Hello,

We supply vineyard machinery and set up each machine for one estate. Our growers want to stop spraying weeds and can't find drivers. We need a driverless tracked robot with a rear three-point hitch, delivered with an under-vine hoe. We expect to take 40 a year, at a middle price: cost matters, but so does a lost week in May.

The rows stand 1.6 m apart. The hoe must clear at least 300 mm on each side of the trunk line, no deeper than 50 mm, and press on a trunk with less than 200 N. The robot itself may be up to 1.1 m wide and 1.3 m high, and our workshop must be able to change its track width by at least 60 mm. It has to turn on a 4 m headland. With the hoe it may weigh 900 kg, and mean ground pressure must stay under 30 kPa, even with a full load on the hitch.

Growers will hang their own tools on it. The hitch is ISO 730 category 1N: 22 mm lower pins, 400 mm between the tool's shoulders, a 19 mm upper pin. It lifts 300 kg with the load's centre up to 305 mm behind the lower pins, and raises the hoe at least 300 mm off the ground. Tools also need 1 kW at 48 V.

It drives at 6 km/h and hoes on slopes up to 15 %. It must work a 12-hour day without filling up or charging, and near houses it must hoe for half an hour quietly and without fumes. It follows a mapped route by satellite.

People walk in the rows. From full speed it must stop before it reaches someone standing in its path, and a touch at the front must stop it too. In August the ground is dust and dry grass, so nothing hot may blow on it.

Regards

## Design

**What a 1.6 m row asks**

The trunks stand 800 mm from the alley's middle, so the hoe reaches out past the tracks and gives way at every vine. I assume 10 % rolling resistance and 30 kPa of soil resistance. Four sweeps 210 wide and two knives reaching some 220 sideways, all 30 deep, cut about 0.038 m², or 1.15 kN.

- Level hoeing at 843 kg: 0.83 + 1.15 = 2.0 kN. At 6 km/h and 75 % efficiency that is 4.4 kW, or 4.9 kW with the controls.
- Hoeing up 15 %: 2.04 + 1.15 = 3.2 kN.

**Energy for twelve hours, and half an hour of quiet**

| Choice | Alternative | Why it loses |
|---|---|---|
| 10 kW diesel generator, 4.1 kWh battery, electric tracks | Battery alone | 12 h x 4.9 kW = 59 kWh: fifteen 48 kg packs, 720 kg |
| | Diesel with hydrostatic drive | Can't work with the engine off |
| Electric screw for the hitch | Hydraulic cylinder | Adds pump, oil and valves for one movement |
| Radar and bumper | Bumper alone | Would need some 360 mm of travel |

The battery gives 4.1 / 4.9 = 0.84 h. At 0.3 l/kWh and 85 % generator efficiency the engine burns 1.7 l/h, so 27 litres last about 16 h.

Each track has a 3 kW motor on a bought 31:1 planetary wheel drive. It gives 275 N m rated and 520 peak. On the sprocket's 160 mm pitch radius that is 1.7 kN a side, 3.4 kN together, against 3.2 needed. The gearbox is rated at 600 N m. At 3,100 rpm, 14 teeth of 72 pitch give 6 km/h.

**Tracks that slide into the chassis**

Welding the track frames to the tub would be simpler, but would fix the width. Instead each frame carries two solid bars, 80 x 40, that slide into hollow cross beams. Two M12 screws a bar, in a row of holes 20 apart, set 920, 960 or 1,000 mm over the belts. Solid bar lets these screws grip over 19 mm of thread.

The belts are 180 wide with 1,128 between idler and sprocket axes. Even hoe and full payload together give 1,143 x 9.81 / (2 x 1.128 x 0.18) = 28 kPa. The idler slides 50 mm back against a spring when a stone gets in. Its 7.5 kN preload exceeds the 6.5 kN that both belt runs pull at peak torque.

**Lifting 300 kg without rearing up**

The actuator turns a hexagon shaft, whose two arms lift the lower links. At the worst point of the stroke it needs about 2.55 N for each newton of a load 305 mm behind the pins: 7.5 kN of its 10. Its whole stroke lifts the pins by 427 mm in 8 s, 380 of it above the position where the blades touch the ground. It is self-locking, so a raised tool stays up without power.

The shaft sees about 1.3 kN m. If one arm carried everything, the 36 mm hexagon would reach 1.3e6 / (0.188 x 36³) = 148 MPa. At the actuator's full 10 kN it is 205, and with some 180 of bending about 400 in all. 42CrMo4 yields at 650 or more if it is bought quenched and tempered, as it must be.

Tipping is the harder limit. With level links the load's centre hangs 945 mm behind the sprocket's axis. The robot without hoe and nose weights, about 720 kg, needs its own centre at least 300 x 945 / 720 = 394 mm ahead of that axis. So the 94 kg generating set stands in the nose, 1,130 ahead, and the battery lies under the deck, 590 ahead. Summed up over the pieces, the robot's centre lies some 540 ahead. But 394 is bare balance on level ground. Up a 15 % slope the robot's centre, some 310 high, moves back by 47, and the load's, taken as 530 high, by 80: 720 x 0.493 = 355 kg m hold 300 x 1.025 = 308, only 15 % more. So two steel blocks of 18 kg are screwed to the outside of the tub's nose. They stand 1,345 ahead on that slope, add 49 kg m and make it 31 %.

**A knife that lets go of the trunk**

A powered knife with a sensor needs a valve or motor on each side. A sprung one needs nothing from the robot. Each knife swings on an upright 40 mm shaft, and a feeler ahead of its edge meets the trunk and folds it back by 60 degrees. The spring pulls with 420 N on a lever of 55 mm at rest, and with 670 N on one of 29 folded back. So it holds the knife out with 23 N m, against the 198 N x 0.11 m = 22 N m of soil at 30 kPa, and never turns it with more than 26. That makes 80 to 107 N at the knife's tip, 245 out. A stiffer spring on a lever that stays near 50 would reach 41 N m, and so 200 N as far out as 207. A rubber buffer catches it on the way back. The star knobs that clamp the hoe's width have studs of 80, so their heads turn 14 above the springs; on studs of 48 they would sit among the coils.

The knife's edge reaches 827 mm from the middle, 27 past the trunk line. With the outer sweep it clears everything from 448 outward. Gauge wheels hold the blades 30 deep.

**Stopping before the boots**

Spring-applied brakes on the motors give 16 x 31 = 496 N m a sprocket, 6.2 kN together. That slows 843 kg at 7.4 m/s². With 0.1 s of delay the robot stops in about 360 mm, inside the radar's 1 m field. That field is 1.4 m wide: at 1.7 it would reach past the trunk line and stop the robot at the vines.

The bumper's bar is 1,000 wide at every track setting, as wide as the belts at their widest; a bar of 566 wouldn't feel a touch at the tracks. The bumper has 55 mm of travel, so it is the last guard at a 1 km/h creep: it trips within 14, or 14 x 650 / 300 = 30 when pushed at one end, and the stop takes 33. Radar, bumper switches and two stop buttons break two separate channels.

**Heat and dust**

An exhaust facing down would blow on the grass, and a stack would stand among the shoots. The lagged pipe leaves through the hood's right side and ends level, facing rearward, 770 above the ground, in a spark arrester. The engine breathes at about 1,050, through a mast whose head spins dust out before the filter.

**Forty a year: plates, tubes and cheap moulds**

Pressing or injection tools would never pay back, so most pieces are cut from plate, bar and tube.

| Pieces | Material | Process and what it asks |
|---|---|---|
| Tub, 6 and 8 mm | S355, S235 | Laser, bend, weld |
| Track frames 8, drive plates 20 | S355 | Laser; pilot bores milled |
| Nose weights, 60 | S235 | Sawn from 200 mm flat bar, drilled |
| Sprockets, 20 | Wear steel 450 HB | Laser; pilot bore milled |
| Rollers | C45 | Turned |
| Idlers | Ductile iron | Sand-cast, turned; windows drafted from mid-disc |
| Cranks, lift arms, 15 | 42CrMo4 | Laser; pin holes reamed or drilled |
| Hood, 4 | ASA | Vacuum-formed; sides lean 3 degrees |
| Tank, 4 | HDPE | Rotationally moulded; 30 mm corners |
| Intake bowl, brake covers | Aluminium 1050 | Spun |
| Camera and radio housings | PA12 | Nylon powder printing |
| Sweeps and knives, 8 | Wear steel 450 HB | Laser, edge ground at 30 degrees |

Motors, gearboxes, brakes, belts, generating set, battery, actuator and ball ends are bought. Elastic adhesive, 2 mm thick, holds grille and frame in the hood, because warm ASA grows more than metal.

**Cables, assembly and service**

The battery feeds isolator, 200 A fuse, contactor and coated copper bars. Its leads are 50 mm² for 187 A. Bundles are tied to tabs on the tub's walls, and the hood's harness crosses near the hinge.

The tub is welded and gets its bumper and nose weights. The track units slide in from the sides; then come hitch, battery, engine, deck, tank, exhaust, mast, cabinet and hood, and last the hoe. The hood is lowered 150 mm ahead of its place and pushed back, as its sides wouldn't pass over the wide bumper. The hood opens by 54 degrees, and the fuel cap is reached with it shut.

**Check against the brief**

| Target | Verdict |
|---|---|
| 300 mm strip a side, to 50 deep | Met between the trunks: 352 to the trunk line, 30 deep. At each trunk the knife folds back and leaves a patch; its size is to be tested |
| Under 200 N on a trunk | To be tested: up to 107 at the knife's tip by calculation, but more where a trunk meets the feeler nearer the shaft, and impact adds to it. A trunk 100 thick on its line meets the feeler at least 157 mm from the shaft: at most 26.2 / 0.157 = 167 N. With the robot 25 mm nearer it is 200. Whether the knife stays out in hard soil is to be tested too. If the robot strays further or the soil folds the knife, spring, lever and feeler must be redesigned |
| 1.1 m wide, 1.3 high | Met: 1,000 at the widest setting, 1,163 |
| Width adjustable by 60 | Met: 80 |
| 4 m headland | Met in size when turning on the spot: 3.5 m circle. Whether 3.2 kN a track at peak can slew it on dry ground is to be worked out and tested |
| 900 kg; 30 kPa | Met: 843 kg, 866 with a full tank; 28 kPa mean; more under the rear with a tool raised |
| Category 1N | Met in pins, shoulders and mast height; missed in the lift, whose 427 mm are fewer than ISO 730 asks. For the buyer: is that enough, or do the tools need a longer stroke? Then actuator, cranks and lift arms have to be worked out anew |
| 300 kg at 305 mm | Actuator met; against tipping 31 % in hand up a 15 % slope by calculation, to be tested on level ground and on the slope |
| Hoe raised 300 | Met: 380 |
| 1 kW at 48 V | 1 kW draws 21 A, 83 % of its 25 A fuse. That the fuse carries this for hours in the heat isn't shown: check its derating curve, or fit a larger one |
| 6 km/h | Met |
| 15 % slope | 3.4 kN against 3.2; to be tested in real soil |
| 12 h; 30 min quiet | About 16 h and 50 min; to be tested |
| Satellite route | To be tested |
| Stops for a person | By calculation 360 mm with the hoe, and 480 with a 300 kg tool down a 15 % slope, if the belts grip. To be tested, as they may slip on dust or wet grass. The radar's field ends 700 from the middle, 100 short of the trunk line, but the hoe reaches 827. Nothing guards the strip between, so a sensor that tells legs from trunks must be added; then to be tested among trunks, and with someone standing in the hoe's path |
| Stops at a touch | Met in width: the bar covers 1,000, the belts' widest setting. To be tested with a push at its ends. It stops the robot within its travel from 1 km/h only; above that the radar must act first |
| Nothing hot on the ground | Exhaust met by layout; warm cooling air can also leave under the hood's open hem, so temperatures are to be tested |
| Middle price | Not costed: parts and hours must be priced before release |
| No lost week in May | Not shown: repair times and a stock of spares are to be worked out, first for battery and tank |

Some weak spots stay open. With the load's centre at 610 mm the hitch may carry only 200 kg. The battery sits under the deck and is a workshop job. The tank comes out only after the hood, the exhaust and the bulkhead behind it.

Not yet in the model that follows:

- A longer hitch stroke, if the buyer wants it: can follow.
- The sensor for the hoe's path: must follow before release.

design.py (build123d, millimetres) builds the pieces and their assembly, and ends with product, the parts list, where each made piece names the folder of its shop programs. Its other words: bodies: what moves as one, the first standing still; joins: how the copies of a body hold; joints: a tree, each at 0 in the pose drawn; stops: copies that meet at the end of a range; loops: pins that close a linkage; couples: gears, screws, belts and cables; rolls: how it runs on the floor; springs: their two ends; order: each copy with the way it comes from, and how far; show: about six seconds of the product at work; along: threaded on before the wire is fixed; digs: goes into the ground; yearly: how many are made in a year; spec: the ratings, loads, sizes and flows of such a product; drives: what moves each axis; tools: tool points with their payload; harnesses: wires and cables with their ends, holds and runs, cut to length. Part 1 of 6:

FILE: design.py
"""Driverless diesel-electric vineyard crawler with a three-point hitch and an under-vine hoe frame.

x runs across, y rearward from the nose, z up from the ground. Left is -x.
"""
import math
from functools import cache

from build123d import *


X, Y, Z = Vector(1, 0, 0), Vector(0, 1, 0), Vector(0, 0, 1)
SIDES = (-1, 1)
CUT = Mode.SUBTRACT


def polar(origin, length, angle):
    """The point that lies at a length and an angle from another."""
    return origin[0] + length * math.cos(math.radians(angle)), origin[1] + length * math.sin(math.radians(angle))


def grid(xs, ys, zs):
    return [(x, y, z) for x in xs for y in ys for z in zs]


def both(size, middle=0):
    return middle - size, middle + size


# ---------------------------------------------------------------- standard parts
PITCH = {3: 0.5, 4: 0.7, 5: 0.8, 6: 1, 8: 1.25, 10: 1.5, 12: 1.75, 16: 2, 20: 2.5}
CLEAR = {3: 3.4, 4: 4.5, 5: 5.5, 6: 6.6, 8: 9, 10: 11, 12: 13, 20: 21}
HEXAGON = {6: (10, 4, 5.2), 8: (13, 5.3, 6.8), 10: (16, 6.4, 8.4), 12: (18, 7.5, 10.8), 16: (24, 10, 14.8), 20: (30, 12.5, 18)}  # across flats, head, nut
SOCKET = {3: (5.5, 2.5), 4: (7, 3), 5: (8.5, 4), 6: (10, 5), 8: (13, 6), 10: (16, 8)}  # head, key
BUTTON = {5: (9.5, 2.75, 3), 6: (10.5, 3.3, 4)}  # head, height, key
COUNTERSUNK = {8: (17.9, 5)}  # head, key
CLINCH_HOLE, STANDOFF_HOLE, STANDOFF_H = 6.4, 4.2, 10
GROMMET_HOLE, WALL_GROMMET_HOLE = 40, 25
E_CLIP = {8: (6, 12, 0.7), 16: (12, 23, 1.3)}  # DIN 6799 by shaft: groove, outside, thickness
R_CLIP_WIRE, PIN_HEAD, PIN_FLAT, SHORT_TAP, SET_SCREW_L = 3.2, 5, 0.5, 16, 30
EDGE_BREAK = 0.3  # chamfer on the large sheets' cut edges that a hand meets; it is cut but not drawn

# ---------------------------------------------------------------- tracks
TRACK_X = 390
BELT_W, LINK, LINKS = 180, 72, 43  # rubber track 180 x 72 x 43
LUG_H, CARCASS, CORD_DEPTH, HORN_H, CHANNEL, WINDOW = 18, 20, 8, 20, 26, 44
BED = LUG_H + CARCASS
TEETH, SPROCKET_T, TOOTH_H = 14, 20, 16
SPROCKET_R = TEETH * LINK / math.tau - CORD_DEPTH
IDLER_R, IDLER_RIM, IDLER_HUB_D, IDLER_HALF = 97, 22, 74, 41
WHEELBASE = (LINKS * LINK - math.pi * (SPROCKET_R + IDLER_R + 2 * CORD_DEPTH)) / 2
WHEELBASE -= (SPROCKET_R - IDLER_R) ** 2 / WHEELBASE
SPROCKET = (1630, BED + SPROCKET_R)
IDLER = (SPROCKET[0] - WHEELBASE, BED + IDLER_R)
ROLLER_D, ROLLER_HALF, ROLLER_WAIST_D, ROLLER_GROOVE = 100, 58, 56, 58
ROLLERS = [(710 + 170 * k, BED + ROLLER_D / 2) for k in range(5)]
BEARING_BORE, BEARING_OD, BEARING_W, BEARING_SPLIT = 25, 52, 15, 33.6  # 6205
SEAL_BORE, SEAL_W, SEAT_DEPTH, HUB_BORE, AXLE_D, AXLE_STANDS, AXLE_TAP = 35, 7, 24, 44, 31, 3, 25
FRAME_T, FRAME_LOW, FRAME_END = 8, 62, 1450
FRAME_IN = ROLLER_HALF + AXLE_STANDS
SHOE_END = FRAME_IN + FRAME_T + 2
RAKE, RECOIL = 6, 50  # the idler slides up this slope, so far
FRAME_NOSE, FRAME_ROOF, SHOE_D = -40, 50, 30  # along and above the slide, from the idler's axis
FORK_T, FORK_H, YOKE_U, YOKE_T, SEAT_U, SEAT_T, SPRING_WALL_T, TENSION_ROD_L = 8, 44, 104, 20, 278, 12, 10, 620  # the sag nut starts on the rod with the spring free
RECOIL_SPRING = dict(wire=15, outer=84, active_coils=14, free_length=387, fitted_length=320)  # 7.5 kN of preload against 6.5 kN from both runs of the belt at peak torque
SPRING_END_U = SEAT_U + SEAT_T + RECOIL_SPRING["fitted_length"]
SPRING_WALL_U, SPANNER_WINDOW = SPRING_END_U + SEAT_T, (40, 88)  # a 30 mm spanner swings 50 degrees on the sag nut

# ---------------------------------------------------------------- track drives, outboard from the belt's middle
DRIVE_RATIO, OUTPUT_STAGE = 31, 4  # 3,100 rpm give 6 km/h
DRIVE_PLATE_T, DRIVE_PILOT, DRIVE_PCD, DRIVE_SCREWS = 20, 150, 180, 8
DRIVE_FACE = -(FRAME_IN + FRAME_T)
HUB_D, HUB_PCD, RING_D, FLANGE_T = 160, 190, 132, 16
MOTOR_D, MOTOR_L, MOTOR_FACE, MOTOR_BOLT_PCD, MOTOR_SHAFT = 140, 170, -80, 120, 20
MOTOR_BACK = MOTOR_FACE - MOTOR_L
MOTOR_GLANDS = grid([112], (-36, -12, 12, 36), [MOTOR_BACK + 24])
BRAKE_D, BRAKE_L, BRAKE_PCD, BRAKE_DISC, BRAKE_PLATE, RELEASE_PCD = 128, 48, 112, 9, 7, 70
BRAKE_COVER_D, BRAKE_COVER_T, BRAKE_COVER_R, BRAKE_PLUG_HOLE, SPIN_HOLE = 134, 2, 4, 12, 6.6
BRAKE_SEAL_T, BRAKE_SEAL_GAP, RELEASE_SCREW_L, TOWING_PLUG = 2, 1.6, 20, 27

# ---------------------------------------------------------------- chassis
TUB_HALF, WALL, TUB_TOP = 200, 6, 380
TUB_IN = TUB_HALF - WALL
FLOOR_T, FLOOR_Z, PAN_Z = 8, 150, 100
TOWER_FRONT, TOWER_TOP, REAR_Y = 1480, 700, 1822
FLOOR_LINE = [(205, FLOOR_Z), (1430, FLOOR_Z), (1510, PAN_Z), (REAR_Y, PAN_Z), (REAR_Y, TOWER_TOP)]
BEAM_YS, BEAM, BEAM_HALF = (800, 1240), (90, 50, 4), 285
DRAINS = [(x, y, z) for x in both(120) for y, z in ((sum(BEAM_YS) / 2, FLOOR_Z), (1570, PAN_Z))]  # between the cross beams, and in the drive pan
SUPPORT, SUPPORT_L = (80, 40, 4), 280
BEAM_Z = FLOOR_Z + FLOOR_T + BEAM[1] / 2
PAD_X, PAD_T, PAD_SCREW = 244, 12, 20
SUPPORT_Z = BEAM_Z + (BEAM[1] - SUPPORT[1]) / 2 - BEAM[2]
LEDGE_TOP, LEDGE_T, MOUNT_X = 270, 8, 168
FRONT_PLATE_Y, FRONT_PLATE_LOW = 70, 290
GUARD_T, GUARD_SCREW_X, GUARD_SCREW_Z, GUARD_SCREW_Y = 3, 110, 314, 228
SHELF_TOP, SHELF_FRONT, SHELF_BACK = TUB_TOP + WALL, 32, 200
RAIL, DECK_FRONT, DECK_BACK, DECK_T = 20, 742, 1476, 8
DECK_HALF, DECK_TOP, RAIL_X, RAIL_Z = TUB_HALF + RAIL, TUB_TOP + DECK_T, TUB_HALF + RAIL / 2, TUB_TOP - RAIL / 2
DECK_SCREW_YS, COVER_SCREW_YS, STRAP_YS = (756, 1060, 1200, 1410), (1070, 1330, 1445), (825, 975)
DECK_WAYS = [(-166, 1262), (166, 1165)]
CABLE_BAR, CABLE_BAR_D, CABLE_ROD, STAY_Y = (1545, 650), 10, (185, 600), 1308
TAB_YS, TAB_ZS, TAB_W, TAB_T = (410, 640, 890, 1140), (332, 360), 14, 4
RADIO_TAB_Y, TOWER_TAB_YS, TOWER_TAB_Z, MOTOR_TAB_Z = 1430, (1540, 1660), 505, 460
TABS = [*grid([-1], TAB_YS, TAB_ZS), (-1, RADIO_TAB_Y, TAB_ZS[0]), *grid([1], TOWER_TAB_YS, [TOWER_TAB_Z]),
        *grid(SIDES, TOWER_TAB_YS[:1], [MOTOR_TAB_Z])]  # side, y, z
RADIO_WAY = (1300, 325)
TOW_EYES, TOW_EYE_D = [(96, 208), (1860, 168)], 30  # for towing, lifting and lashing
NOSE_WEIGHT, NOSE_WEIGHT_AT, NOSE_WEIGHT_SCREW = (195, 200, 60), (245, 268), (68, 80)  # high, long and thick; they hold the nose down under a full hitch
NOSE_WEIGHT_SCREWS = [(y, z) for y in both(NOSE_WEIGHT_SCREW[1], NOSE_WEIGHT_AT[0]) for z in both(NOSE_WEIGHT_SCREW[0], NOSE_WEIGHT_AT[1])]
CRANK_HOOD, TOWER_BACK, TOWER_LID_T, TOWER_LID_SCREWS = (46, 750), 1736, 2, [(1754, 682), (1806, 682)]

# ---------------------------------------------------------------- bumper
# The brakes give 7.4 m/s2 after 0.1 s: the robot stops in 360 from 6 km/h, within the radar's field of 1,000.
# The bumper is the last guard, for creeping at 1 km/h: it trips within 14, and the stop takes 33 of the travel that is left.
BUMPER_L, BUMPER_BAR, BUMPER_BACK, BUMPER_Z, BUMPER_TRAVEL = 990, (35, 35, 2), -20, 350, 55  # with its plugs as wide as the belts at their widest
BUMPER_ROD_X, BUMPER_ROD_D, BUMPER_SHOULDER_D, BUMPER_COLLAR_D = 150, 16, 22, 30
BUMPER_PIN_Y, BUMPER_SLOT, BUMPER_MOUTH, BUMPER_SEAT_Y = BUMPER_BACK - BUMPER_BAR[0] / 2, 6, 24, BUMPER_BACK + 8
GUIDE_Y, GUIDE_L, GUIDE_D, GUIDE_BORE = 66, 134, 32, 18
BUMPER_ROD_L, BUMPER_SHOULDER_L = GUIDE_Y + GUIDE_L + 1 - BUMPER_SEAT_Y, GUIDE_Y - 1 - BUMPER_TRAVEL - BUMPER_SEAT_Y
BUMPER_SPRING = dict(wire=1.6, outer=27, active_coils=7, free_length=108, fitted_length=GUIDE_Y - BUMPER_SEAT_Y)
MAGNET_D, MAGNET_T = 54, 12  # it rests 2 behind its switch's face and is pushed straight away from it
SWITCH_Y, SWITCH_SCREW, SWITCH_H = GUIDE_Y + GUIDE_L - 13, 22, 13
RADAR, RADAR_Z, RADAR_SCREW, RADAR_WAY = (100, 34, 25), 308, 42, 18

# ---------------------------------------------------------------- hood
HOOD_L, HOOD_WAIST_Y, HOOD_WALL = 1020, 660, 4
HOOD_BASE, HOOD_HALVES = 390, (286, 310, 305)  # half widths at this height: nose, waist, tail
HOOD_LEAN, NOSE_LEAN, NOSE_EDGE = 3, 2.5, 16
ROOF_CREST, ROOF_NOSE = (560, 883), 863
SHOULDER_NOSE, SHOULDER_TAIL = 108, 56
HOOD_HEM = [(20, 388), (HOOD_WAIST_Y, 322), (HOOD_L, 410)]
GRILLE_HALF, GRILLE_TOP_HALF, GRILLE_H, GRILLE_R, GRILLE_LAP, GRILLE_T = 252, 234, 441, 100, 10, 2
UPPER_VENT = [(55, 719), (310, 761), (595, 772), (585, 671), (300, 658), (55, 620)]
LOWER_VENT = [(55, 545), (320, 592), (590, 601), (565, 460), (340, 420), (55, 452)]
VENT_R, MESH_T, SLIT, SLIT_PITCH = 10, 1.5, 3, 10
MESH_RIM, MESH_WEB_Z = [(42, 405, 8), (610, 405, 8), (610, 788, 8), (300, 776, 8), (42, 731, 8)], 610
BEAD_W, BEAD_T = 12, 2  # elastic adhesive, held this thick while it cures, lets the warm hood grow on grille, meshes and bows
FOOT_X, FOOT_SCREW, FOOT_SCREW_V, FOOT_V, HOOD_FOOT_T, REST_Y, REST_H = 222, 14.5, 18, 41, 3, 50, 40
LOCK_X, LOCK_V, LOCK_D = -25, 16, 16
FINGER_Y, LOCK_RAIL, LOCK_RAIL_V = 9, (2 * GRILLE_HALF + 12, 10, 20), 58
DOME_Y, DOME_D, DOME_H, DOME_SKIRT, DOME_T, DOME_PCD, DOME_BASE_T, GASKET_T = 650, 182, 92, 52, 2.5, 140, 10, 6
DOME_SEAT, DOME_GLUE, CABLE_HOLE = 4, 0.1, 20
SQUEEZED, STAND_D, ROOF_FALL = 4, 10, 0.15  # dome and camera housing stand on solid feet, which leave their foam so thick
DOME_Z = SQUEEZED - ROOF_FALL
ANTENNA_STEM = (16, 26)  # its socket ends below the roof, at whatever angle the antenna comes tight
STOP_X, STOP_Y, STOP_HOLE = 212, 635, 22.3  # IEC 60947 panel hole
CAMERA_Y, CAMERA_BOX, CAMERA_BOSS, CAMERA_SCREW = 80, (116, 80, 44), 46, 15
CAMERA_WAY, LENS_Z = (0, 18), 20
CAP_Y, CAP_D, CAP_HOLE = 350, 130, 110
HINGE, HOOD_TUBE, HOOD_RAIL_X, BOW_YS = (1005, 837), (20, 20, 2), 125, (170, 950)
STRUT_FOOT, STRUT_HEAD, STRUT_OPEN, STRUT_EYE, STRUT_HALF = (930, 793), (780, 810), 226, 10, 128
STRUT_SHUT = math.dist(STRUT_FOOT, STRUT_HEAD)
POST_X = HOOD_RAIL_X + HOOD_TUBE[0] / 2 + 0.5
BULKHEAD_Y, BULKHEAD_T, BULKHEAD_TOP, POST_SLOT_Z = 1030, 3, 815, 690
BULKHEAD_BACK = BULKHEAD_Y + BULKHEAD_T
BULKHEAD_SCREWS = grid(both(158), (1052, 1102), [DECK_TOP + BULKHEAD_T])
HOOD_WAY = (85, 765)
COVER_T, COVER_TOP, COVER_R, APRON_HALF = 2, 810, 36, 108
APRON_FRONT, APRON_LAP, APRON_SEAL_T, APRON_GAP, COVER_VENT = 118, 12, 4, 2.8, (1256, 660)

# ---------------------------------------------------------------- engine bay
ENGINE_AT, ENGINE_FEET, ENGINE_MOUNT_H = Vector(0, 270, 380), (30, 430), 30  # the set's weight lies midway between its feet
ENGINE_SOCKET, ENGINE_STUDS, REGULATOR_SOCKET = (-135, 110, 130), grid([-122], (250, 200), [57]), (-148, 380, -32)
FUEL_PORTS = grid((-108, -130), [262], [268])  # feed and return
EXHAUST_PORT, EXHAUST_SCREW = (122, 230, 235), 28
SILENCER_OUTLET, SILENCER_D, SILENCER_L = Vector(170, 390, EXHAUST_PORT[2]), 100, 200
PIPE_D, PIPE_WALL, PIPE_R, PIPE_SLANT, LAGGING_T = 32, 1.5, 48, 60, 10
PIPE_SEAT, LAGGED_D = PIPE_D + 0.3, PIPE_D + 2 * LAGGING_T
PIPE_INSET, PIPE_X, PIPE_JOG_Y, PIPE_END = 46, 220, 945, Vector(360, 1120, 770)  # the exhaust leaves level and rearward, behind the hood's right side
PIPE_WAY, PIPE_WAY_D = (965, PIPE_END.Z), LAGGED_D + 80  # the hood's notch is open to the rear, and swings off the pipe
ARRESTER_D, ARRESTER_L, ARRESTER_LAP = 60, 70, 10
HANGER_AT, HANGER_MOUNT, HANGER_T = (252, 790), (25, 30, 6), 3  # soft, so that the pipe rocks with the engine
COOLANT_PORTS, HOSE_BORE, HOSE_WALL, HOSE_FROM = [(-120, 756), (160, 430)], 24, 3.5, 160
HOSE_LEGS, HOSE_BEND, HOSE_WAYS, HOSE_GRIP = (115, 140), 45, (X, Z), 26  # elbows, with 180 free between the spigots for the engine to rock
HOSE_ENDS = [Vector(x, HOSE_FROM + HOSE_LEGS[0], z) + way * HOSE_LEGS[1] for (x, z), way in zip(COOLANT_PORTS, HOSE_WAYS)]
RADIATOR_HALF, RADIATOR_Y, RADIATOR_DEPTH, RADIATOR_ZS, RADIATOR_SCREW_ZS = 200, 108, 40, (392, 778), (470, 700)
SHROUD_Y, SHROUD_T, FAN_Z, FAN_D, FAN_PCD = 152, 3, 580, 290, 330
SHROUD_SCREWS = grid(both(35) + both(105), [174], [SHELF_TOP + SHROUD_T])
TANK, TANK_Y, TANK_R, TANK_WALL = (2 * DECK_HALF, 240, 292), 900, 30, 4  # 27 litres
FILLER, FILLER_D, FILLER_BORE, FILLER_H = (0, -20), 66, 44, 160  # the neck ends under the roof's second cap: the robot is fuelled with its hood shut
PICKUP, PICKUP_HOLE, PICKUP_PORTS, LEVEL_SOCKET = (-165, -5), 25, grid((11, -11), [-38], [14]), (0, -20, 36)
DIP_TUBE_D, PICKUP_BUSH_T = 18, 2
STRAP_T, STRAP_W, SHIELD_Y, SHIELD_T = 1.5, 30, 770, 2
CAP_YS = (CAP_Y, TANK_Y + FILLER[1])  # oil and fuel; the second lies behind the dome
TANK_PAD_T = TANK_Y - TANK[1] // 2 - SHIELD_Y
SHIELD_SCREWS = grid(both(160), [751], [DECK_TOP + SHIELD_T])
BATTERY, BATTERY_Y, BATTERY_LOW, BATTERY_FOOT = (280, 540, 165), 1040, -61, 240
BATTERY_STUDS = dict(plus=(146, -30, 30), charge_plus=(146, -120, 82), charge_minus=(146, -120, 42), minus=(0, 276, 40))
BMS_SOCKETS = grid([-148], (-90, -50), [78])

# ---------------------------------------------------------------- mast, cabinet and side housing
MAST_X, MAST_Y, MAST, MAST_TOP, MAST_FOOT_T = -68, 1420, (50, 50, 3), 972, 6
MAST_BASE = TOWER_TOP + WALL + MAST_FOOT_T
MAST_SCREWS = grid(both(40), both(33), [MAST_FOOT_T])
INTAKE_Z, INTAKE_D, STUB_BORE, STUB_L, FILTER_L, FILTER_PCD = 742, 38, 32, 45, 240, 90
FILTER_TOP = 44
FILTER_POCKET = (both(41), (-FILTER_TOP, 50), (30, FILTER_L - 30))
INTAKE_HOSE, MAST_HOSE = (530, 1015), (1283, 1375)
NECK_D, NECK_FLANGE_D, NECK_RING_D, NECK_H, NECK_FLOOR, NECK_PCD = 104, 140, 172, 62, 12, 124
NECK_ZS, NECK_PORT, NECK_BORE = (28, 42), 16, 88
BOWL_D, BOWL_MOUTH_D, BOWL_H, BOWL_T, BOWL_R, BOWL_TAPER, BOWL_TOP = 208, 190, 106, 2, 10, 36, 1153
RIB_T, DUST_SLOT, DUST_SLOT_AT = 12, (10, 46), (14, 36)
POST_D, POST_L = 14, BOWL_TOP - BOWL_T - MAST_TOP - WALL - NECK_FLOOR
VANES, VANE_PITCH, VANE_Z, STANDPIPE_H = 12, 15, 18, 56  # heights above the neck; the air leaves the vanes at 8 m/s
ROTOR_BEARING, ROTOR_SEAT, ROTOR_D, ROTOR_MOUTH = (10, 12.9, 19, 5), 16, 183, -3  # 6800: bore, split, outside, width
KNOB_D, KNOB_H = 70, 10
CABINET, CABINET_Y, CABINET_T, CABINET_MOUNT_H = (360, 250, 200), 1605, 2, 15
LID_SEAL_W, LID_SEAL_T, LID_GAP, LID_EAVE = 12, 4, 2.7, 5
LAP_SEAL_T, LAP_GAP, CORNER_RELIEF, GLAND_BORES = 2, 1.4, 7, (12, 6)
LIP_Y = CABINET[1] / 2 - CABINET_T - LAP_GAP
CABINET_AT = Vector(0, CABINET_Y, TOWER_TOP + WALL + CABINET_MOUNT_H)
CABINET_MOUNTS, CABINET_WAYS, LID_SCREW = grid(both(150), (-95, 50), [0]), grid((-75, 75, 0), [-75], [0]), (120, 22)
BOARD, BOARD_AT, BOARD_HOLES = (150, 100, 1.6), Vector(-80, 55, STANDOFF_H), grid((-69, 0, 69), both(44), [0])
BOARD_PLUG_Y, BOARD_PLUGS = -32, {  # use, x, rows, the pins' nets; no two are alike
    "J1": ("Fuse box", -2, 2, ["VIN", "GND", "CANH", "CANL", "GND", "RUN_A", "GND", "RUN_B"]),
    "J2": ("Stop buttons", 35, 2, ["LOOP_A", "STOP_A", "COIL_B", "STOP_B"]),
    "J3": ("Bumper and radar", -63, 2, ["STOP_A", "COIL_A", "STOP_B", "LOW_B", "+12V", "GND"]),
    "J4": ("Contactor", -46, 1, ["SAFE_A", "GND", "MIRROR", "GND"]),
    "J5": ("Drives", -26, 1, ["SAFE_B", "GND", "CANH", "CANL", "GND"]),
    "J7": ("Computer", 50, 1, ["+12V", "GND", "CANH", "CANL", "GND", "GND"]),
}
COMPUTER_AT, COMPUTER, COMPUTER_SCREWS = Vector(72, 40, CABINET_T), (120, 110, 50), grid(both(45), both(63), [0])
COMPUTER_SOCKETS = dict(supply=-45, antenna=-12, camera=12, modem=45)
BRACKET_Y, BRACKET_END, BRACKET_ARM, BRACKET_TOP, BRACKET_WEB_T = 1165, -445, (50, 50, 3), 483, 10
BRACKET_SCREWS = [(y, z) for y in both(32, BRACKET_Y) for z in (240, 322)]
HOUSING, HOUSING_AT, HOUSING_BOSSES = (150, 160, 114), Vector(-334, 1225, BRACKET_TOP), grid(both(64), (-20, 69), [0])
MODEM_SCREWS, MODEM_WAY = grid(both(40), [-20], [0]), (20, 35)

# ---------------------------------------------------------------- power deck
TERMINAL_H, BUSBAR_W, BUSBAR_T, FOOT_T = 60, 20, 4, 5
CONTROLLER, CONTROLLER_X, CONTROLLER_Y, CONTROLLER_SCREWS = (140, 150, 48), 120, 1395, grid(both(62), both(66), [0])
POLE_X, POLE_Y, PHASES, CONTROLLER_SOCKETS = 30, -55, grid((-35, 0, 35), [58], [TERMINAL_H]), grid(both(28), [12], [56])
SWITCHGEAR_Y, CONTACTOR_X, SWITCHGEAR_STEP, SWITCHGEAR_POLE = 1258, 0, 88, 20
FUSE_X, ISOLATOR_X = CONTACTOR_X + SWITCHGEAR_STEP, CONTACTOR_X + 2 * SWITCHGEAR_STEP
SWITCHGEAR_SCREWS, PLUS_BAR_Y, MINUS_BAR_Y = grid([0], both(30), [0]), 1307, 1370
MINUS_POST_Y, MINUS_POST_SCREWS, AUXILIARY_STUD = 1405, grid(both(24), [0], [0]), (0, -15.5, 53)
STARTER_BATTERY, STARTER_AT, CLAMP_SCREW = (181, 77, 167), Vector(-82, 1165, DECK_TOP), 106
STARTER_STUDS, FRAME_SCREWS = grid(both(70), [26], [172]), grid(both(CLAMP_SCREW - 4), [-30], [0])
CONVERTER_AT, CONVERTER_SCREWS = Vector(88, 1165, DECK_TOP), grid([0], both(38), [0])
FUSE_BOX_Z, FUSE_BOX, FUSE_BOX_SCREWS = 612, (240, 90, 55), grid(both(100), [0], [0])
FUSE_BOX_SOCKETS = dict(engine=-95, battery=-57, board=-19, hitch=19, converter=57, supply=95)
OUTLET, OUTLET_HOLE, OUTLET_SCREW = (115, 520), 40, 26

# ---------------------------------------------------------------- hitch, ISO 730 category 1N
LOWER_PIN, LOWER_BORE, TOP_PIN, TOP_BORE, LINK_PIN = 22, 22.4, 19, 19.3, 16
PIN_UNDER, TOP_PIN_UNDER = 0.2, 0.05  # off a pin's size; ISO 730 has the upper pin at 19 +0 -0.084
LOWER_SPAN, LOWER_BALL, LOWER_BALL_W, BALL_SHANK = 400, 44, 35, 45  # between the implement's shoulders; the balls of category 1
LINK_T, THRUST, LINK_MID = 15, 2.5, (LOWER_SPAN + LOWER_BALL_W + 1) / 2
LINK_X = LINK_MID - LINK_T / 2
PIVOT, LOWER_L, LOWER_ANGLE, LOWER_LIFT = (1750, 300), 520, -7, 400
ROCK, ROCK_HEX, JOURNAL_D, JOURNAL_L, ROCK_PILOT, ROCK_PCD, ROCK_FLANGE_T = (1610, 620), 36, 50, 40, 62, 82, 14
HEX_HOLE, SPACER_D, SPACER_WALL, PIVOT_LUG_X = ROCK_HEX + 0.3, 48, 3, 130
CRANK_L, CRANK_ANGLE, ARM_L, ARM_ANGLE, EYE_W = 180, -24, 350, -22, 30
ACTUATOR_FOOT, ACTUATOR_SHUT, HITCH_RANGE, HITCH_AT_WORK = (1775, 137), 380, [-29, 170], -16  # the whole stroke lifts the pins by 427
PIVOT_D, PIVOT_END, FLOAT, LIFT_HOLE = 28, LINK_MID + LOWER_BALL_W / 2, 35, 17  # the lift rods' pins rock in their holes when the links are spread
LOWER_END, LIFT_POINT = polar(PIVOT, LOWER_L, LOWER_ANGLE), polar(PIVOT, LOWER_LIFT, LOWER_ANGLE)
CRANK_END, ARM_END = polar(ROCK, CRANK_L, CRANK_ANGLE), polar(ROCK, ARM_L, ARM_ANGLE)
LIFT_STRAP_T, CAP_T, CLEVIS_T, TOP_FORK_T, BALL_W = 6, 6, 8, 12, 44
LIFT_ROD_L, LIFT_FORK_W, LIFT_BLOCK, LIFT_FORKS, SPINDLE_L = math.dist(ARM_END, LIFT_POINT), 25, 25, (70, 145), 166  # the spindle sets the rod 14 shorter or longer
SPINDLE_AT = (LIFT_FORKS[0] + LIFT_ROD_L - LIFT_FORKS[1]) / 2
FORK_WASHER_T = (LIFT_FORK_W - LINK_T) / 2  # of rubber: they centre a lift rod on its arm
STABILISER_AT, STABILISER_REACH, STABILISER_T, STABILISER_PIN = (150, 452), 36, 10, 14  # along the left and the right link
TOP_ANCHOR, TOP_BEAM, TOP_BEAM_Z = (1865, 745), (50, 50, 4), 670  # nearly a parallelogram: the implement stays within 3 degrees of level
FORK_X, TOP_FORK_X = EYE_W / 2 + 0.5, BALL_W / 2 + 0.5

# ---------------------------------------------------------------- hoe frame
TOOLBAR_AT, TOOLBAR, TOOLBAR_HALF = Vector(0, 2370, 380), (60, 60, 4), 560
TOP_END = (TOOLBAR_AT.Y, LOWER_END[1] + 460)  # mast height of category 1
TOP_LINK_L, BALL_REACH, TOP_LINK_TAP = math.dist(TOP_ANCHOR, TOP_END), 65, 55
SLEEVE, SLEEVE_XS, KNOB_XS, KNOB_REACH = (70, 70, 4), (362, 635), (398, 475), 94  # the knobs' heads turn above the knives' springs
SOCKET_TUBE, SHANK, SHORT_SOCKET, LONG_SOCKET = (50, 50, 4), (40, 40, 4), 60, 130
SOCKET_SCREW = 20  # from the end of a long socket at which the draft lifts the shank off its wall
TINE_X, STEM_X, HOE_X, KNIFE_X, WHEEL_X = 243, 328, 553, 606, 415
WORK_DEPTH, BLADE_T, TINE_TOP, HOE_TOP, STEM_TOP = 30, 8, 528, 455, 515  # the blades touch the ground; the wheels stop them so much deeper
SWEEP_EDGE, SWEEP_BACK = [(-105, 50), (0, -85), (105, 50)], [(85, 75, 5), (0, 35, 20), (-85, 75, 5)]
KNIFE_EDGE, KNIFE_BACK = [(-30, -35), (245, -35)], [(245, 25, 8), (40, 35, 20), (-30, 35, 8)]
BEVEL, EDGE_LAND, SUCTION, BLADE_SCREWS = 30, 1, 4, grid(both(11), [0], [0])  # every blade stands so many degrees edge down
KNIFE_Y, KNIFE_SWEEP, KNIFE_SWING = TOOLBAR_AT.Y + 80, 35, 60  # a trunk meets the feeler and folds the knife back, with 80 to 107 N at its tip
KNIFE_SHAFT_D, KNIFE_BUSH_D, KNIFE_BUSH_L, KNIFE_HOUSING_D, KNIFE_HOUSING_ZS, KNIFE_PLATE_T = 40, 46, 25, 60, (300, 428), 8
KNIFE_TOP = KNIFE_HOUSING_ZS[1] + THRUST
FEELER_D, FEELER_Z, FEELER_R, FEELER_FEEDS, FEELER_BENDS = 16, 110, 32, (40, 205, 40), (90, 45)
FEELER_START = (0, KNIFE_SHAFT_D / 2 - 4, 0)
LEVER_HUB_R, STOP_POST_D, STOP_ARM, SPRING_POST_D, SPRING_ARM, KNIFE_SPRING_Z = 28, 16, 36, 16, 55, 470
KNIFE_SPRING = dict(wire=5, outer=40, active_coils=28, free_length=202, fitted_length=249, initial_tension=170)
HOOK_D, HOOK_L, SPRING_CONE_L = 24, 26, 10  # the last two coils at each end taper down to the hook
KNIFE_BUFFER, BUFFER_SQUEEZE, BUFFER_PLATE_T, BUFFER_SEAT_W = (40, 40, 8), 2.5, 12, 50  # rubber catches the knife as it springs out behind a trunk
BUFFER_SEAT_X, BUFFER_ARM, BUFFER_RISE = 35, 55, 22  # beside and behind the knife's shaft, and above its upper ear
STRIKER_X = BUFFER_SEAT_X - KNIFE_BUFFER[1] + BUFFER_SQUEEZE
STOP_POST = polar(polar((0, 0), LEVER_HUB_R + STOP_POST_D / 2, 180 + KNIFE_SWING), STOP_ARM, 90 + KNIFE_SWING)
SPRING_POST = polar((0, 0), SPRING_ARM, -90)  # the spring's lever shrinks from 55 to 29 as the knife folds back
POST_GROOVE_D = SPRING_POST_D - 4
HOOK_REACH = (POST_GROOVE_D + KNIFE_SPRING["wire"]) / 2
ANCHOR_Y, ANCHOR_FOOT = TOOLBAR_AT.Y + (SLEEVE[0] + SPRING_POST_D) / 2 - KNIFE_Y, TOOLBAR_AT.Z - 20
ANCHOR_POST = (SPRING_POST[0] - math.sqrt((KNIFE_SPRING["fitted_length"] - 2 * HOOK_REACH) ** 2 - (ANCHOR_Y - SPRING_POST[1]) ** 2), ANCHOR_Y)
WHEEL_D, WHEEL_W, WHEEL_HUB, WHEEL_AXLE, MUDGUARD_Z, MUDGUARD_T = 230, 100, 90, 20, 300, 3
WHEEL_Z, WHEEL_SEAT = WHEEL_D / 2 + WORK_DEPTH, WHEEL_HUB + 0.5
REAR_SOCKET_Y = (TOOLBAR[0] + SOCKET_TUBE[0]) / 2
SHANK_SHIFT = (SOCKET_TUBE[0] - SHANK[0]) / 2 - SOCKET_TUBE[2]


# ================================================================ sketch and feature helpers
def frame(at, up=Z, x=None):
    return Location(Plane(origin=at, x_dir=x, z_dir=up))


def ring(pcd, count, z=0, start=0):
    return [(*polar((0, 0), pcd / 2, start + 360 * k / count), z) for k in range(count)]


def outline(points):
    """A polygon; a third value rounds that corner."""
    with BuildSketch() as sketch:
        Polygon(*[p[:2] for p in points], align=None)
        for p in points:
            if len(p) > 2:
                fillet(sketch.vertices().sort_by_distance((*p[:2], 0))[0], p[2])
    return sketch.sketch


def mirrored(points):
    """A polygon's points on both sides of its upright axis."""
    return [*points, *[(-p[0], *p[1:]) for p in reversed(points) if p[0]]]


def half(points):
    """The (radius, height) half section of a round piece."""
    return Plane.XZ * outline(points)


def folded(points, t, r):
    """The section of a sheet that lies left of a line, bent with the inside radius r at each corner."""
    line = [Vector(p) for p in points]
    ways = [(b - a).normalized() for a, b in zip(line, line[1:])]
    near, far = [], []
    for p, a, b in zip(line, [ways[0], *ways], [*ways, ways[-1]]):
        q, turn = p + Z.cross(a + b) * (t / (1 + a.dot(b))), a.cross(b).Z
        radii = ((), ()) if abs(turn) < 1e-9 else ((r + t,), (r,)) if turn > 0 else ((r,), (r + t,))
        near.append((p.X, p.Y, *radii[0]))
        far.append((q.X, q.Y, *radii[1]))
    return outline(near + far[::-1])


def lever(length, r0, r1):
    """Two round ends on the x axis and their common tangents."""
    slant = math.degrees(math.acos((r0 - r1) / length))
    with BuildSketch() as sketch:
        with BuildLine():
            root = ThreePointArc(polar((0, 0), r0, slant), (-r0, 0), polar((0, 0), r0, -slant))
            tip = ThreePointArc(polar((length, 0), r1, -slant), (length + r1, 0), polar((length, 0), r1, slant))
            Line(root @ 1, tip @ 0)
            Line(tip @ 1, root @ 0)
        make_face()
    return sketch.sketch


def disc(d, at, way):
    with BuildSketch(Plane(at, z_dir=way)) as sketch:
        Circle(d / 2)
    return sketch.sketch


def circles(d, points):
    """Holes in the open sketch."""
    with Locations(*[tuple(p)[:2] for p in points]):
        Circle(d / 2, mode=CUT)


def block(xs, ys, zs, r=0, mode=Mode.ADD):
    """A block between coordinates in the open part, with its upright edges rounded."""
    corner = (r,) if r else ()
    base = outline([(xs[i], ys[j], *corner) for i, j in ((0, 0), (1, 0), (1, 1), (0, 1))])
    extrude(Plane.XY.offset(zs[0]) * base, zs[1] - zs[0], dir=Z, mode=mode)


def bosses(d, points, way, length, mode=Mode.ADD):
    """Cylinders in the open part, from each point along a way."""
    with Locations(*[frame(p, way) for p in points]):
        Cylinder(d / 2, length, align=(Align.CENTER, Align.CENTER, Align.MIN), mode=mode)


def holes(d, points, way, depth):
    bosses(d, points, way, depth, CUT)


def drilled(d, points, way, depth):
    """Blind tapped holes: the thread, and below it the tap drill's run-out."""
    holes(d, points, way, depth)
    holes(round(d - PITCH[d], 1), points, way, depth + 3 * PITCH[d])


# ================================================================ stock and standard parts
def make_box_tube(section, length):
    """A sawn hollow section along z."""
    w, h, wall = section
    with BuildPart() as tube:
        with BuildSketch():
            RectangleRounded(w, h, 2 * wall)
            RectangleRounded(w - 2 * wall, h - 2 * wall, wall, mode=CUT)
        extrude(amount=length)
    return tube.part


def make_round(d, length, bore=0):
    """A sawn bar or tube, a washer, or a coil spring's envelope, along z."""
    with BuildPart() as bar:
        with BuildSketch():
            Circle(d / 2)
            if bore:
                Circle(bore / 2, mode=CUT)
        extrude(amount=length)
    return bar.part


def make_spring(spring):
    return make_round(spring["outer"], spring["fitted_length"], spring["outer"] - 2 * spring["wire"])


def shank(d, length):
    return [(0, -length), (d / 2 - 0.5, -length), (d / 2, 0.5 - length), (d / 2, 0)]


def hexagon(across):
    with BuildSketch() as sketch:
        RegularPolygon(across / 2, 6, major_radius=False)
    return sketch.sketch


def make_hex_bolt(d, length):
    with BuildPart() as bolt:
        revolve(half([*shank(d, length), (0, 0)]))
        extrude(hexagon(HEXAGON[d][0]), HEXAGON[d][1])
    return bolt.part


def make_cap_screw(d, length):
    head, key = SOCKET[d]
    with BuildPart() as screw:
        revolve(half([*shank(d, length), (head / 2, 0), (head / 2, d), (0, d)]))
        extrude(Plane.XY.offset(d) * hexagon(key), -0.55 * d, mode=CUT)
    return screw.part


def make_button_screw(d, length):
    head, high, key = BUTTON[d]
    with BuildPart() as screw:
        revolve(half([*shank(d, length), (head / 2, 0), (head / 2, 0.2 * high), (0.4 * head, 0.6 * high), (0.24 * head, high), (0, high)]))
        extrude(Plane.XY.offset(high) * hexagon(key), -0.6 * high, mode=CUT)
    return screw.part


def head_cone(d):
    """A countersunk head and its seat, below z = 0."""
    r = COUNTERSUNK[d][0] / 2
    return Cone(d / 2, r, r - d / 2, align=(Align.CENTER, Align.CENTER, Align.MAX), mode=Mode.PRIVATE)


def make_countersunk_screw(d, length):
    with BuildPart() as screw:
        revolve(half([*shank(d, length), (0, 0)]))
        add(head_cone(d))
        extrude(hexagon(COUNTERSUNK[d][1]), -0.4 * d, mode=CUT)
    return screw.part


def make_tapping_screw(length):
    with BuildPart() as screw:
        revolve(half([(0, -length), (0.4, -length), (2.1, 3.4 - length), (2.1, 0), (4, 0), (4, 2), (2.6, 3.5), (0, 3.5)]))
        block(both(2), both(0.5), (1.6, 4), mode=CUT)
        block(both(0.5), both(2), (1.6, 4), mode=CUT)
    return screw.part


def make_threaded_rod():
    with BuildPart() as rod:
        revolve(half([*shank(20, TENSION_ROD_L), (0, 0)]))
    return rod.part


def make_nut(d, locking=False):
    across, _, high = HEXAGON[d]
    with BuildPart() as nut:
        extrude(hexagon(across), high)
        if locking:
            revolve(half([(0, high), (0.47 * across, high), (0.4 * across, high + 0.3 * d), (0, high + 0.3 * d)]))
        Hole(d / 2)
    return nut.part


def make_clinch_nut():
    with BuildPart() as nut:
        revolve(half([(2.5, -0.9), (CLINCH_HOLE / 2, -0.9), (CLINCH_HOLE / 2, 0), (4.35, 0), (4.35, 2), (2.5, 2)]))
    return nut.part


def make_buffer(d, high, thread):
    with BuildPart() as buffer:
        revolve(half([*shank(thread, 2 * thread), (d / 2, 0), (d / 2, high), (0, high)]))
    return buffer.part


def make_rubber_mount(d, high, thread):
    with BuildPart() as mount:
        add(make_buffer(d, high, thread))
        holes(thread, [(0, 0, high)], -Z, thread + 3)
    return mount.part


def make_grommet(hole, panel):
    with BuildPart() as grommet:
        r = hole / 2
        revolve(half([(r - 4, -3, 1.5), (r + 2, -3, 1.5), (r + 2, 0), (r, 0), (r, panel), (r + 4, panel), (r + 4, panel + 3, 1.5), (r - 4, panel + 3, 1.5)]))
    return grommet.part


def make_r_clip(pin):
    wire = R_CLIP_WIRE
    grip, loop, bend, y = (pin + wire) / 2, 2.4 * wire, 2 * wire, pin / 2 + wire
    x = math.sqrt((grip + bend) ** 2 - y ** 2)
    back = -x - math.sqrt((bend + loop) ** 2 - (y - loop) ** 2)
    f, g = loop / (loop + bend), grip / (grip + bend)
    with BuildPart() as clip:
        with BuildLine() as path:
            Line((1.5 * pin, 0), (back, 0))
            a = TangentArc((back, 0), (back + f * (-x - back), loop + f * (y - loop)), tangent=(-1, 0))
            b = TangentArc(a @ 1, (-g * x, g * y), tangent=a % 1)
            c = TangentArc(b @ 1, (g * x, g * y), tangent=b % 1)
            TangentArc(c @ 1, (x + 0.77 * bend, y - 0.64 * bend), tangent=c % 1)
        with BuildSketch(Plane((1.5 * pin, 0, 0), z_dir=-X)):
            Circle(wire / 2)
        sweep(path=path.line)
    return clip.part


def make_e_clip(pin):
    groove, outside, t = E_CLIP[pin]
    with BuildPart() as clip:
        with BuildSketch():
            Circle(outside / 2)
            Circle(groove / 2, mode=CUT)
            Rectangle(outside, 0.85 * groove, align=(Align.MIN, Align.CENTER), mode=CUT)
        extrude(amount=t)
    return clip.part


def clip_depth(d, grip):
    return grip + (0.3 + E_CLIP[d][2] if d in E_CLIP else 0.5 + R_CLIP_WIRE / 2)


def make_pin(d, grip):
    """A headed pin with a groove for its E-clip or a cross hole for its R-clip; the head bears on z = 0."""
    r, length, lead = (d - (TOP_PIN_UNDER if d == TOP_PIN else PIN_UNDER)) / 2, math.ceil(grip + d / 2), d / 10
    with BuildPart() as pin:
        revolve(half([(0, -length), (r - lead, -length), (r, lead - length), (r, 0), (d / 2 + 3, 0), (d / 2 + 3, PIN_HEAD - 1), (d / 2 + 2, PIN_HEAD), (0, PIN_HEAD)]))
        if d in E_CLIP:
            groove, _, t = E_CLIP[d]
            add(Pos(0, 0, -clip_depth(d, grip) - 0.05) * make_round(d, t + 0.1, groove), mode=CUT)
        else:
            holes(R_CLIP_WIRE + 0.3, [(-d, 0, -clip_depth(d, grip))], X, 2 * d)
        if d in (LOWER_PIN, TOP_PIN):
            block((d / 2 + PIN_FLAT, d), both(d), (0, PIN_HEAD), mode=CUT)
    return pin.part


def make_pin_stop():
    """Lies against the flat on a hitch pin's head, so that the link turns on the pin and not the pin in its plates."""
    with BuildPart() as stop:
        block((0, 8), both(10), (0, 8))
    return stop.part


# ================================================================ running gear
def on_slide(u, w=0):
    """The (y, z) that lies u along and w above the idler's slide."""
    return polar(polar(IDLER, u, RAKE), w, RAKE + 90)


def belt_station(s):
    """A place on the belt's cords, s on from the sprocket's lowest point: x across, z outward."""
    slope = 2 * math.degrees(math.atan2(SPROCKET_R - IDLER_R, WHEELBASE))
    wheels = [((0, 0), SPROCKET_R + CORD_DEPTH, -90, 180 + slope), ((-WHEELBASE, IDLER_R - SPROCKET_R), IDLER_R + CORD_DEPTH, 90 + slope, 180 - slope)]
    for centre, r, start, wrap in wheels:
        arc = r * math.radians(wrap)
        if s <= arc + WHEELBASE:
            angle = start + wrap * min(s / arc, 1)
            point = polar(polar(centre, r, angle), max(s - arc, 0), angle + 90)
            return frame((0, *point), (0, *polar((0, 0), 1, angle)), X)
        s -= arc + WHEELBASE


def belt_block(xs, root, tip, low, high):
    with BuildPart() as lug:
        extrude(Plane.YZ.offset(xs[0]) * outline(mirrored([(root / 2, low), (tip / 2, high)])), xs[1] - xs[0], dir=X)
    return lug.part


def make_track_belt():
    """Origin on the sprocket's axis. The sprocket's teeth enter the windows between the steel core bars."""
    def stations(phase):
        return [belt_station((k + phase) * LINK) for k in range(LINKS)]

    centres = Vector(0, -WHEELBASE, IDLER_R - SPROCKET_R)
    face, tread = CARCASS - CORD_DEPTH, BED - CORD_DEPTH
    with BuildPart() as belt:
        with BuildSketch(Plane((0, 0, 0), x_dir=centres, z_dir=X)):
            add(lever(centres.length, SPROCKET_R + CARCASS, IDLER_R + CARCASS))
            add(lever(centres.length, SPROCKET_R, IDLER_R), mode=CUT)
        extrude(amount=BELT_W / 2, both=True)
        for side, phase in zip(SIDES, (0.25, 0.75)):
            lug = belt_block(sorted((side * 6, side * BELT_W / 2)), 44, 28, face - 4, tread)
            horn = belt_block(sorted((side * CHANNEL / 2, side * (CHANNEL / 2 + 14))), 23, 14, 2 - CORD_DEPTH, -CORD_DEPTH - HORN_H)
            with Locations(*stations(phase)):
                add(lug)
            with Locations(*stations(0.5)):
                add(horn)
        window = belt_block(both(CHANNEL / 2), WINDOW, WINDOW - 10, -CORD_DEPTH - 4, face - 1)
        with Locations(*stations(0)):
            add(window, mode=CUT)
        split(bisect_by=Plane.XY.offset(-SPROCKET[1]))
    return belt.part


def make_sprocket():
    flank, tip = math.degrees(20 / SPROCKET_R), SPROCKET_R + TOOTH_H
    tooth = outline([polar((0, 0), SPROCKET_R - 1, -flank), (tip, -10, 5), (tip, 10, 5), polar((0, 0), SPROCKET_R - 1, flank)])
    with BuildPart() as sprocket:
        with BuildSketch() as plate:
            Circle(SPROCKET_R)
            with PolarLocations(0, TEETH):
                add(tooth)
            fillet([v for v in plate.vertices() if abs(math.hypot(v.X, v.Y) - SPROCKET_R) < 0.01], 3)
            Circle(HUB_D / 2, mode=CUT)
            circles(CLEAR[10], ring(HUB_PCD, DRIVE_SCREWS))
            circles(36, ring(252, TEETH // 2))
        extrude(amount=SPROCKET_T / 2, both=True)
    return sprocket.part

def hub_bore(end):
    """Half the bore of a roller or idler: the seat of bearing and seal, with its lead-in."""
    seat = (BEARING_OD - 0.015) / 2  # M7, for an outer ring that turns; the seal is pressed in behind it
    return [(seat + 1, end), (seat, end - 1), (seat, end - SEAT_DEPTH), (HUB_BORE / 2, end - SEAT_DEPTH)]


def two_ended(points):
    return [*points, *[(p[0], -p[1], *p[2:]) for p in reversed(points)]]


def make_roller():
    r, groove = ROLLER_D / 2, ROLLER_GROOVE / 2
    with BuildPart() as roller:
        revolve(half(two_ended([(ROLLER_WAIST_D / 2, groove), (r, groove), (r, ROLLER_HALF - 3), (r - 3, ROLLER_HALF), *hub_bore(ROLLER_HALF)])))
    return roller.part


def idler_windows():
    """The cast lightening holes, drafted from the parting in the middle of the disc."""
    with BuildPart() as window:
        revolve(half([(0, -IDLER_RIM), (14, -IDLER_RIM), (13, 0), (14, IDLER_RIM), (0, IDLER_RIM)]))
    return [Pos(p) * window.part for p in ring(132, 6)]


def make_idler():
    rim, hub = IDLER_RIM / 2, IDLER_HUB_D / 2
    with BuildPart() as idler:
        revolve(half(two_ended([(IDLER_R, rim - 2), (IDLER_R - 2, rim), (hub, rim, 4), (hub, IDLER_HALF - 1), (hub - 1, IDLER_HALF), *hub_bore(IDLER_HALF)])))
        add(idler_windows(), mode=CUT)
    return idler.part


def make_axle(hub_half):
    """The fixed axle of a roller or idler, tapped M12 at both ends."""
    end, shoulder, r = hub_half + AXLE_STANDS, hub_half - SEAT_DEPTH, BEARING_BORE / 2  # j6; the sleeves clamp the inner rings
    with BuildPart() as axle:
        revolve(half(two_ended([(AXLE_D / 2, shoulder), (r, shoulder), (r, end - 1), (r - 1, end), (0, end)])))
        for side in SIDES:
            drilled(12, [(0, 0, side * end)], Z * -side, AXLE_TAP)
    return axle.part


def make_seal_sleeve():
    """Clamps the bearing's inner ring and carries the seal's lip."""
    length, r, bore = SEAT_DEPTH - BEARING_W + AXLE_STANDS, SEAL_BORE / 2, BEARING_BORE / 2 + 0.05
    with BuildPart() as sleeve:
        revolve(half([(bore, 0), (r - 1.5, 0), (r, 1.5), (r, length), (bore, length)]))
    return sleeve.part


def make_shaft_seal(bore, outer, width):
    r, big = bore / 2, outer / 2
    with BuildPart() as seal:
        revolve(half([(big, 0), (big, width), (r + 1, width), (r + 1.4, width - 2), (r, 2), (r + 1.6, 0.4), (r + 2.4, 1), (r + 2.4, width - 2), (big - 2, width - 2), (big - 2, 0)]))
    return seal.part


def make_frame_wall():
    nose, rear = on_slide(FRAME_NOSE, FRAME_ROOF + FRAME_T + 7), on_slide(FRAME_END - IDLER[0] + 12, FRAME_ROOF + FRAME_T + 7)
    with BuildPart() as wall:
        with BuildSketch(Plane.YZ):
            add(outline([(nose[0], FRAME_LOW, 25), (rear[0], FRAME_LOW, 25), (*rear, 10), (*nose, 10)]))
            with Locations(on_slide(0)):
                SlotCenterToCenter(2 * RECOIL - 0.6, SHOE_D + 0.6, rotation=RAKE, mode=CUT)
            with Locations(on_slide(SPRING_WALL_U - 150, -5), on_slide(SEAT_U - 80, -5)):
                SlotOverall(84, 50, rotation=RAKE, mode=CUT)  # mud windows
            with Locations(on_slide(SPRING_WALL_U + SPRING_WALL_T + 1 + SPANNER_WINDOW[0] / 2)):
                RectangleRounded(*SPANNER_WINDOW, 6, rotation=RAKE, mode=CUT)
            circles(CLEAR[12], ROLLERS)
        extrude(amount=FRAME_T)
    return wall.part


def make_frame_top():
    with BuildPart() as top:
        block(both(FRAME_IN), (FRAME_NOSE + 5, FRAME_END - IDLER[0]), (0, FRAME_T))
        block(both(20), (2 * FRAME_NOSE, IDLER_R + RECOIL), (0, FRAME_T), 10, CUT)
    return top.part


def make_spring_wall():
    with BuildPart() as wall:
        with BuildSketch():
            add(outline(mirrored([(FRAME_IN, -47), (FRAME_IN, FRAME_ROOF - 8), (FRAME_IN - 8, FRAME_ROOF)])))
            Circle(CLEAR[20] / 2, mode=CUT)
        extrude(amount=SPRING_WALL_T)
    return wall.part


def make_drive_plate():
    """Origin on the sprocket's axis."""
    with BuildPart() as plate:
        with BuildSketch(Plane.YZ):
            Circle(108)
            add(outline([(-335, -72, 12), (-170, -72), (0, -108), (0, 108), (-335, 76, 12)]))
            Circle(DRIVE_PILOT / 2, mode=CUT)
            circles(CLEAR[10], ring(DRIVE_PCD, DRIVE_SCREWS))
        extrude(amount=DRIVE_PLATE_T)
    return plate.part


def make_fork_arm():
    with BuildPart() as arm:
        with BuildSketch(Plane.YZ):
            h = FORK_H / 2
            add(outline([(-h, -h, 15), (YOKE_U + YOKE_T, -h), (YOKE_U + YOKE_T, h), (-h, h, 15)]))
            Circle(CLEAR[12] / 2, mode=CUT)
        extrude(amount=FORK_T)
    return arm.part


def make_fork_yoke():
    with BuildPart() as yoke:
        block(both(IDLER_HALF + AXLE_STANDS), both(FORK_H / 2), (0, YOKE_T))
        Hole(20 / 2)
    return yoke.part


def make_slide_shoe():
    """Its collar guides the fork between the frame's walls; its nose runs in the wall's slot."""
    collar, r = FRAME_IN - 0.5 - IDLER_HALF - AXLE_STANDS - FORK_T, SHOE_D / 2
    end = SHOE_END - IDLER_HALF - AXLE_STANDS - FORK_T
    with BuildPart() as shoe:
        revolve(half([(0, 0), (FORK_H / 2, 0), (FORK_H / 2, collar), (r, collar), (r, end - 1), (r - 1, end), (0, end)]))
        Hole(CLEAR[12] / 2)
    return shoe.part


def make_spring_seat():
    outer = RECOIL_SPRING["outer"] / 2
    spigot = outer - RECOIL_SPRING["wire"] - 1
    with BuildPart() as seat:
        revolve(half([(0, 0), (outer, 0), (outer, SEAT_T), (spigot, SEAT_T), (spigot, SEAT_T + 17), (spigot - 3, SEAT_T + 20), (0, SEAT_T + 20)]))
        Hole(CLEAR[20] / 2)
    return seat.part


# ================================================================ track drive: z outboard, x up
def make_drive_spindle():
    """The fixed half of the wheel drive, with the three planets of its output stage."""
    pilot, hub_face = DRIVE_PILOT / 2 - 0.03, -SPROCKET_T / 2 - FLANGE_T
    with BuildPart() as spindle:
        revolve(half([(40, MOTOR_FACE), (pilot - 1, MOTOR_FACE), (pilot, MOTOR_FACE + 1), (pilot, DRIVE_FACE), (102, DRIVE_FACE), (102, DRIVE_FACE + FLANGE_T),
                      (75, DRIVE_FACE + FLANGE_T), (75, hub_face - 9), (45, hub_face - 9), (45, 15), (14, 15), (14, MOTOR_FACE + 5), (40, MOTOR_FACE + 5)]))
        bosses(16, ring(82.5, 3, 14), Z, 2)
        bosses(49, ring(82.5, 3, 16), Z, 26)
        holes(10, ring(DRIVE_PCD, DRIVE_SCREWS, DRIVE_FACE), Z, FLANGE_T)
        holes(8, ring(MOTOR_BOLT_PCD, 2, MOTOR_FACE, 90), Z, 24)
    return spindle.part


def make_drive_hub():
    """The ring gear, which carries the sprocket, with its cover, two oil plugs and the seat of the towing plug."""
    r, face = HUB_D / 2 - 0.03, -SPROCKET_T / 2
    with BuildPart() as hub:
        revolve(half([(RING_D / 2, face - FLANGE_T - 8), (r, face - FLANGE_T - 8), (r, face - FLANGE_T), (107, face - FLANGE_T), (107, face), (r, face), (r, 14),
                      (r - 2, 16), (r - 2, 70), (r - 8, 76), (TOWING_PLUG / 2, 76), (TOWING_PLUG / 2, 68), (RING_D / 2, 68)]))
        holes(10, ring(HUB_PCD, DRIVE_SCREWS, face), -Z, FLANGE_T)
        bosses(18, ring(100, 4, 76)[:2], Z, 4)
    return hub.part
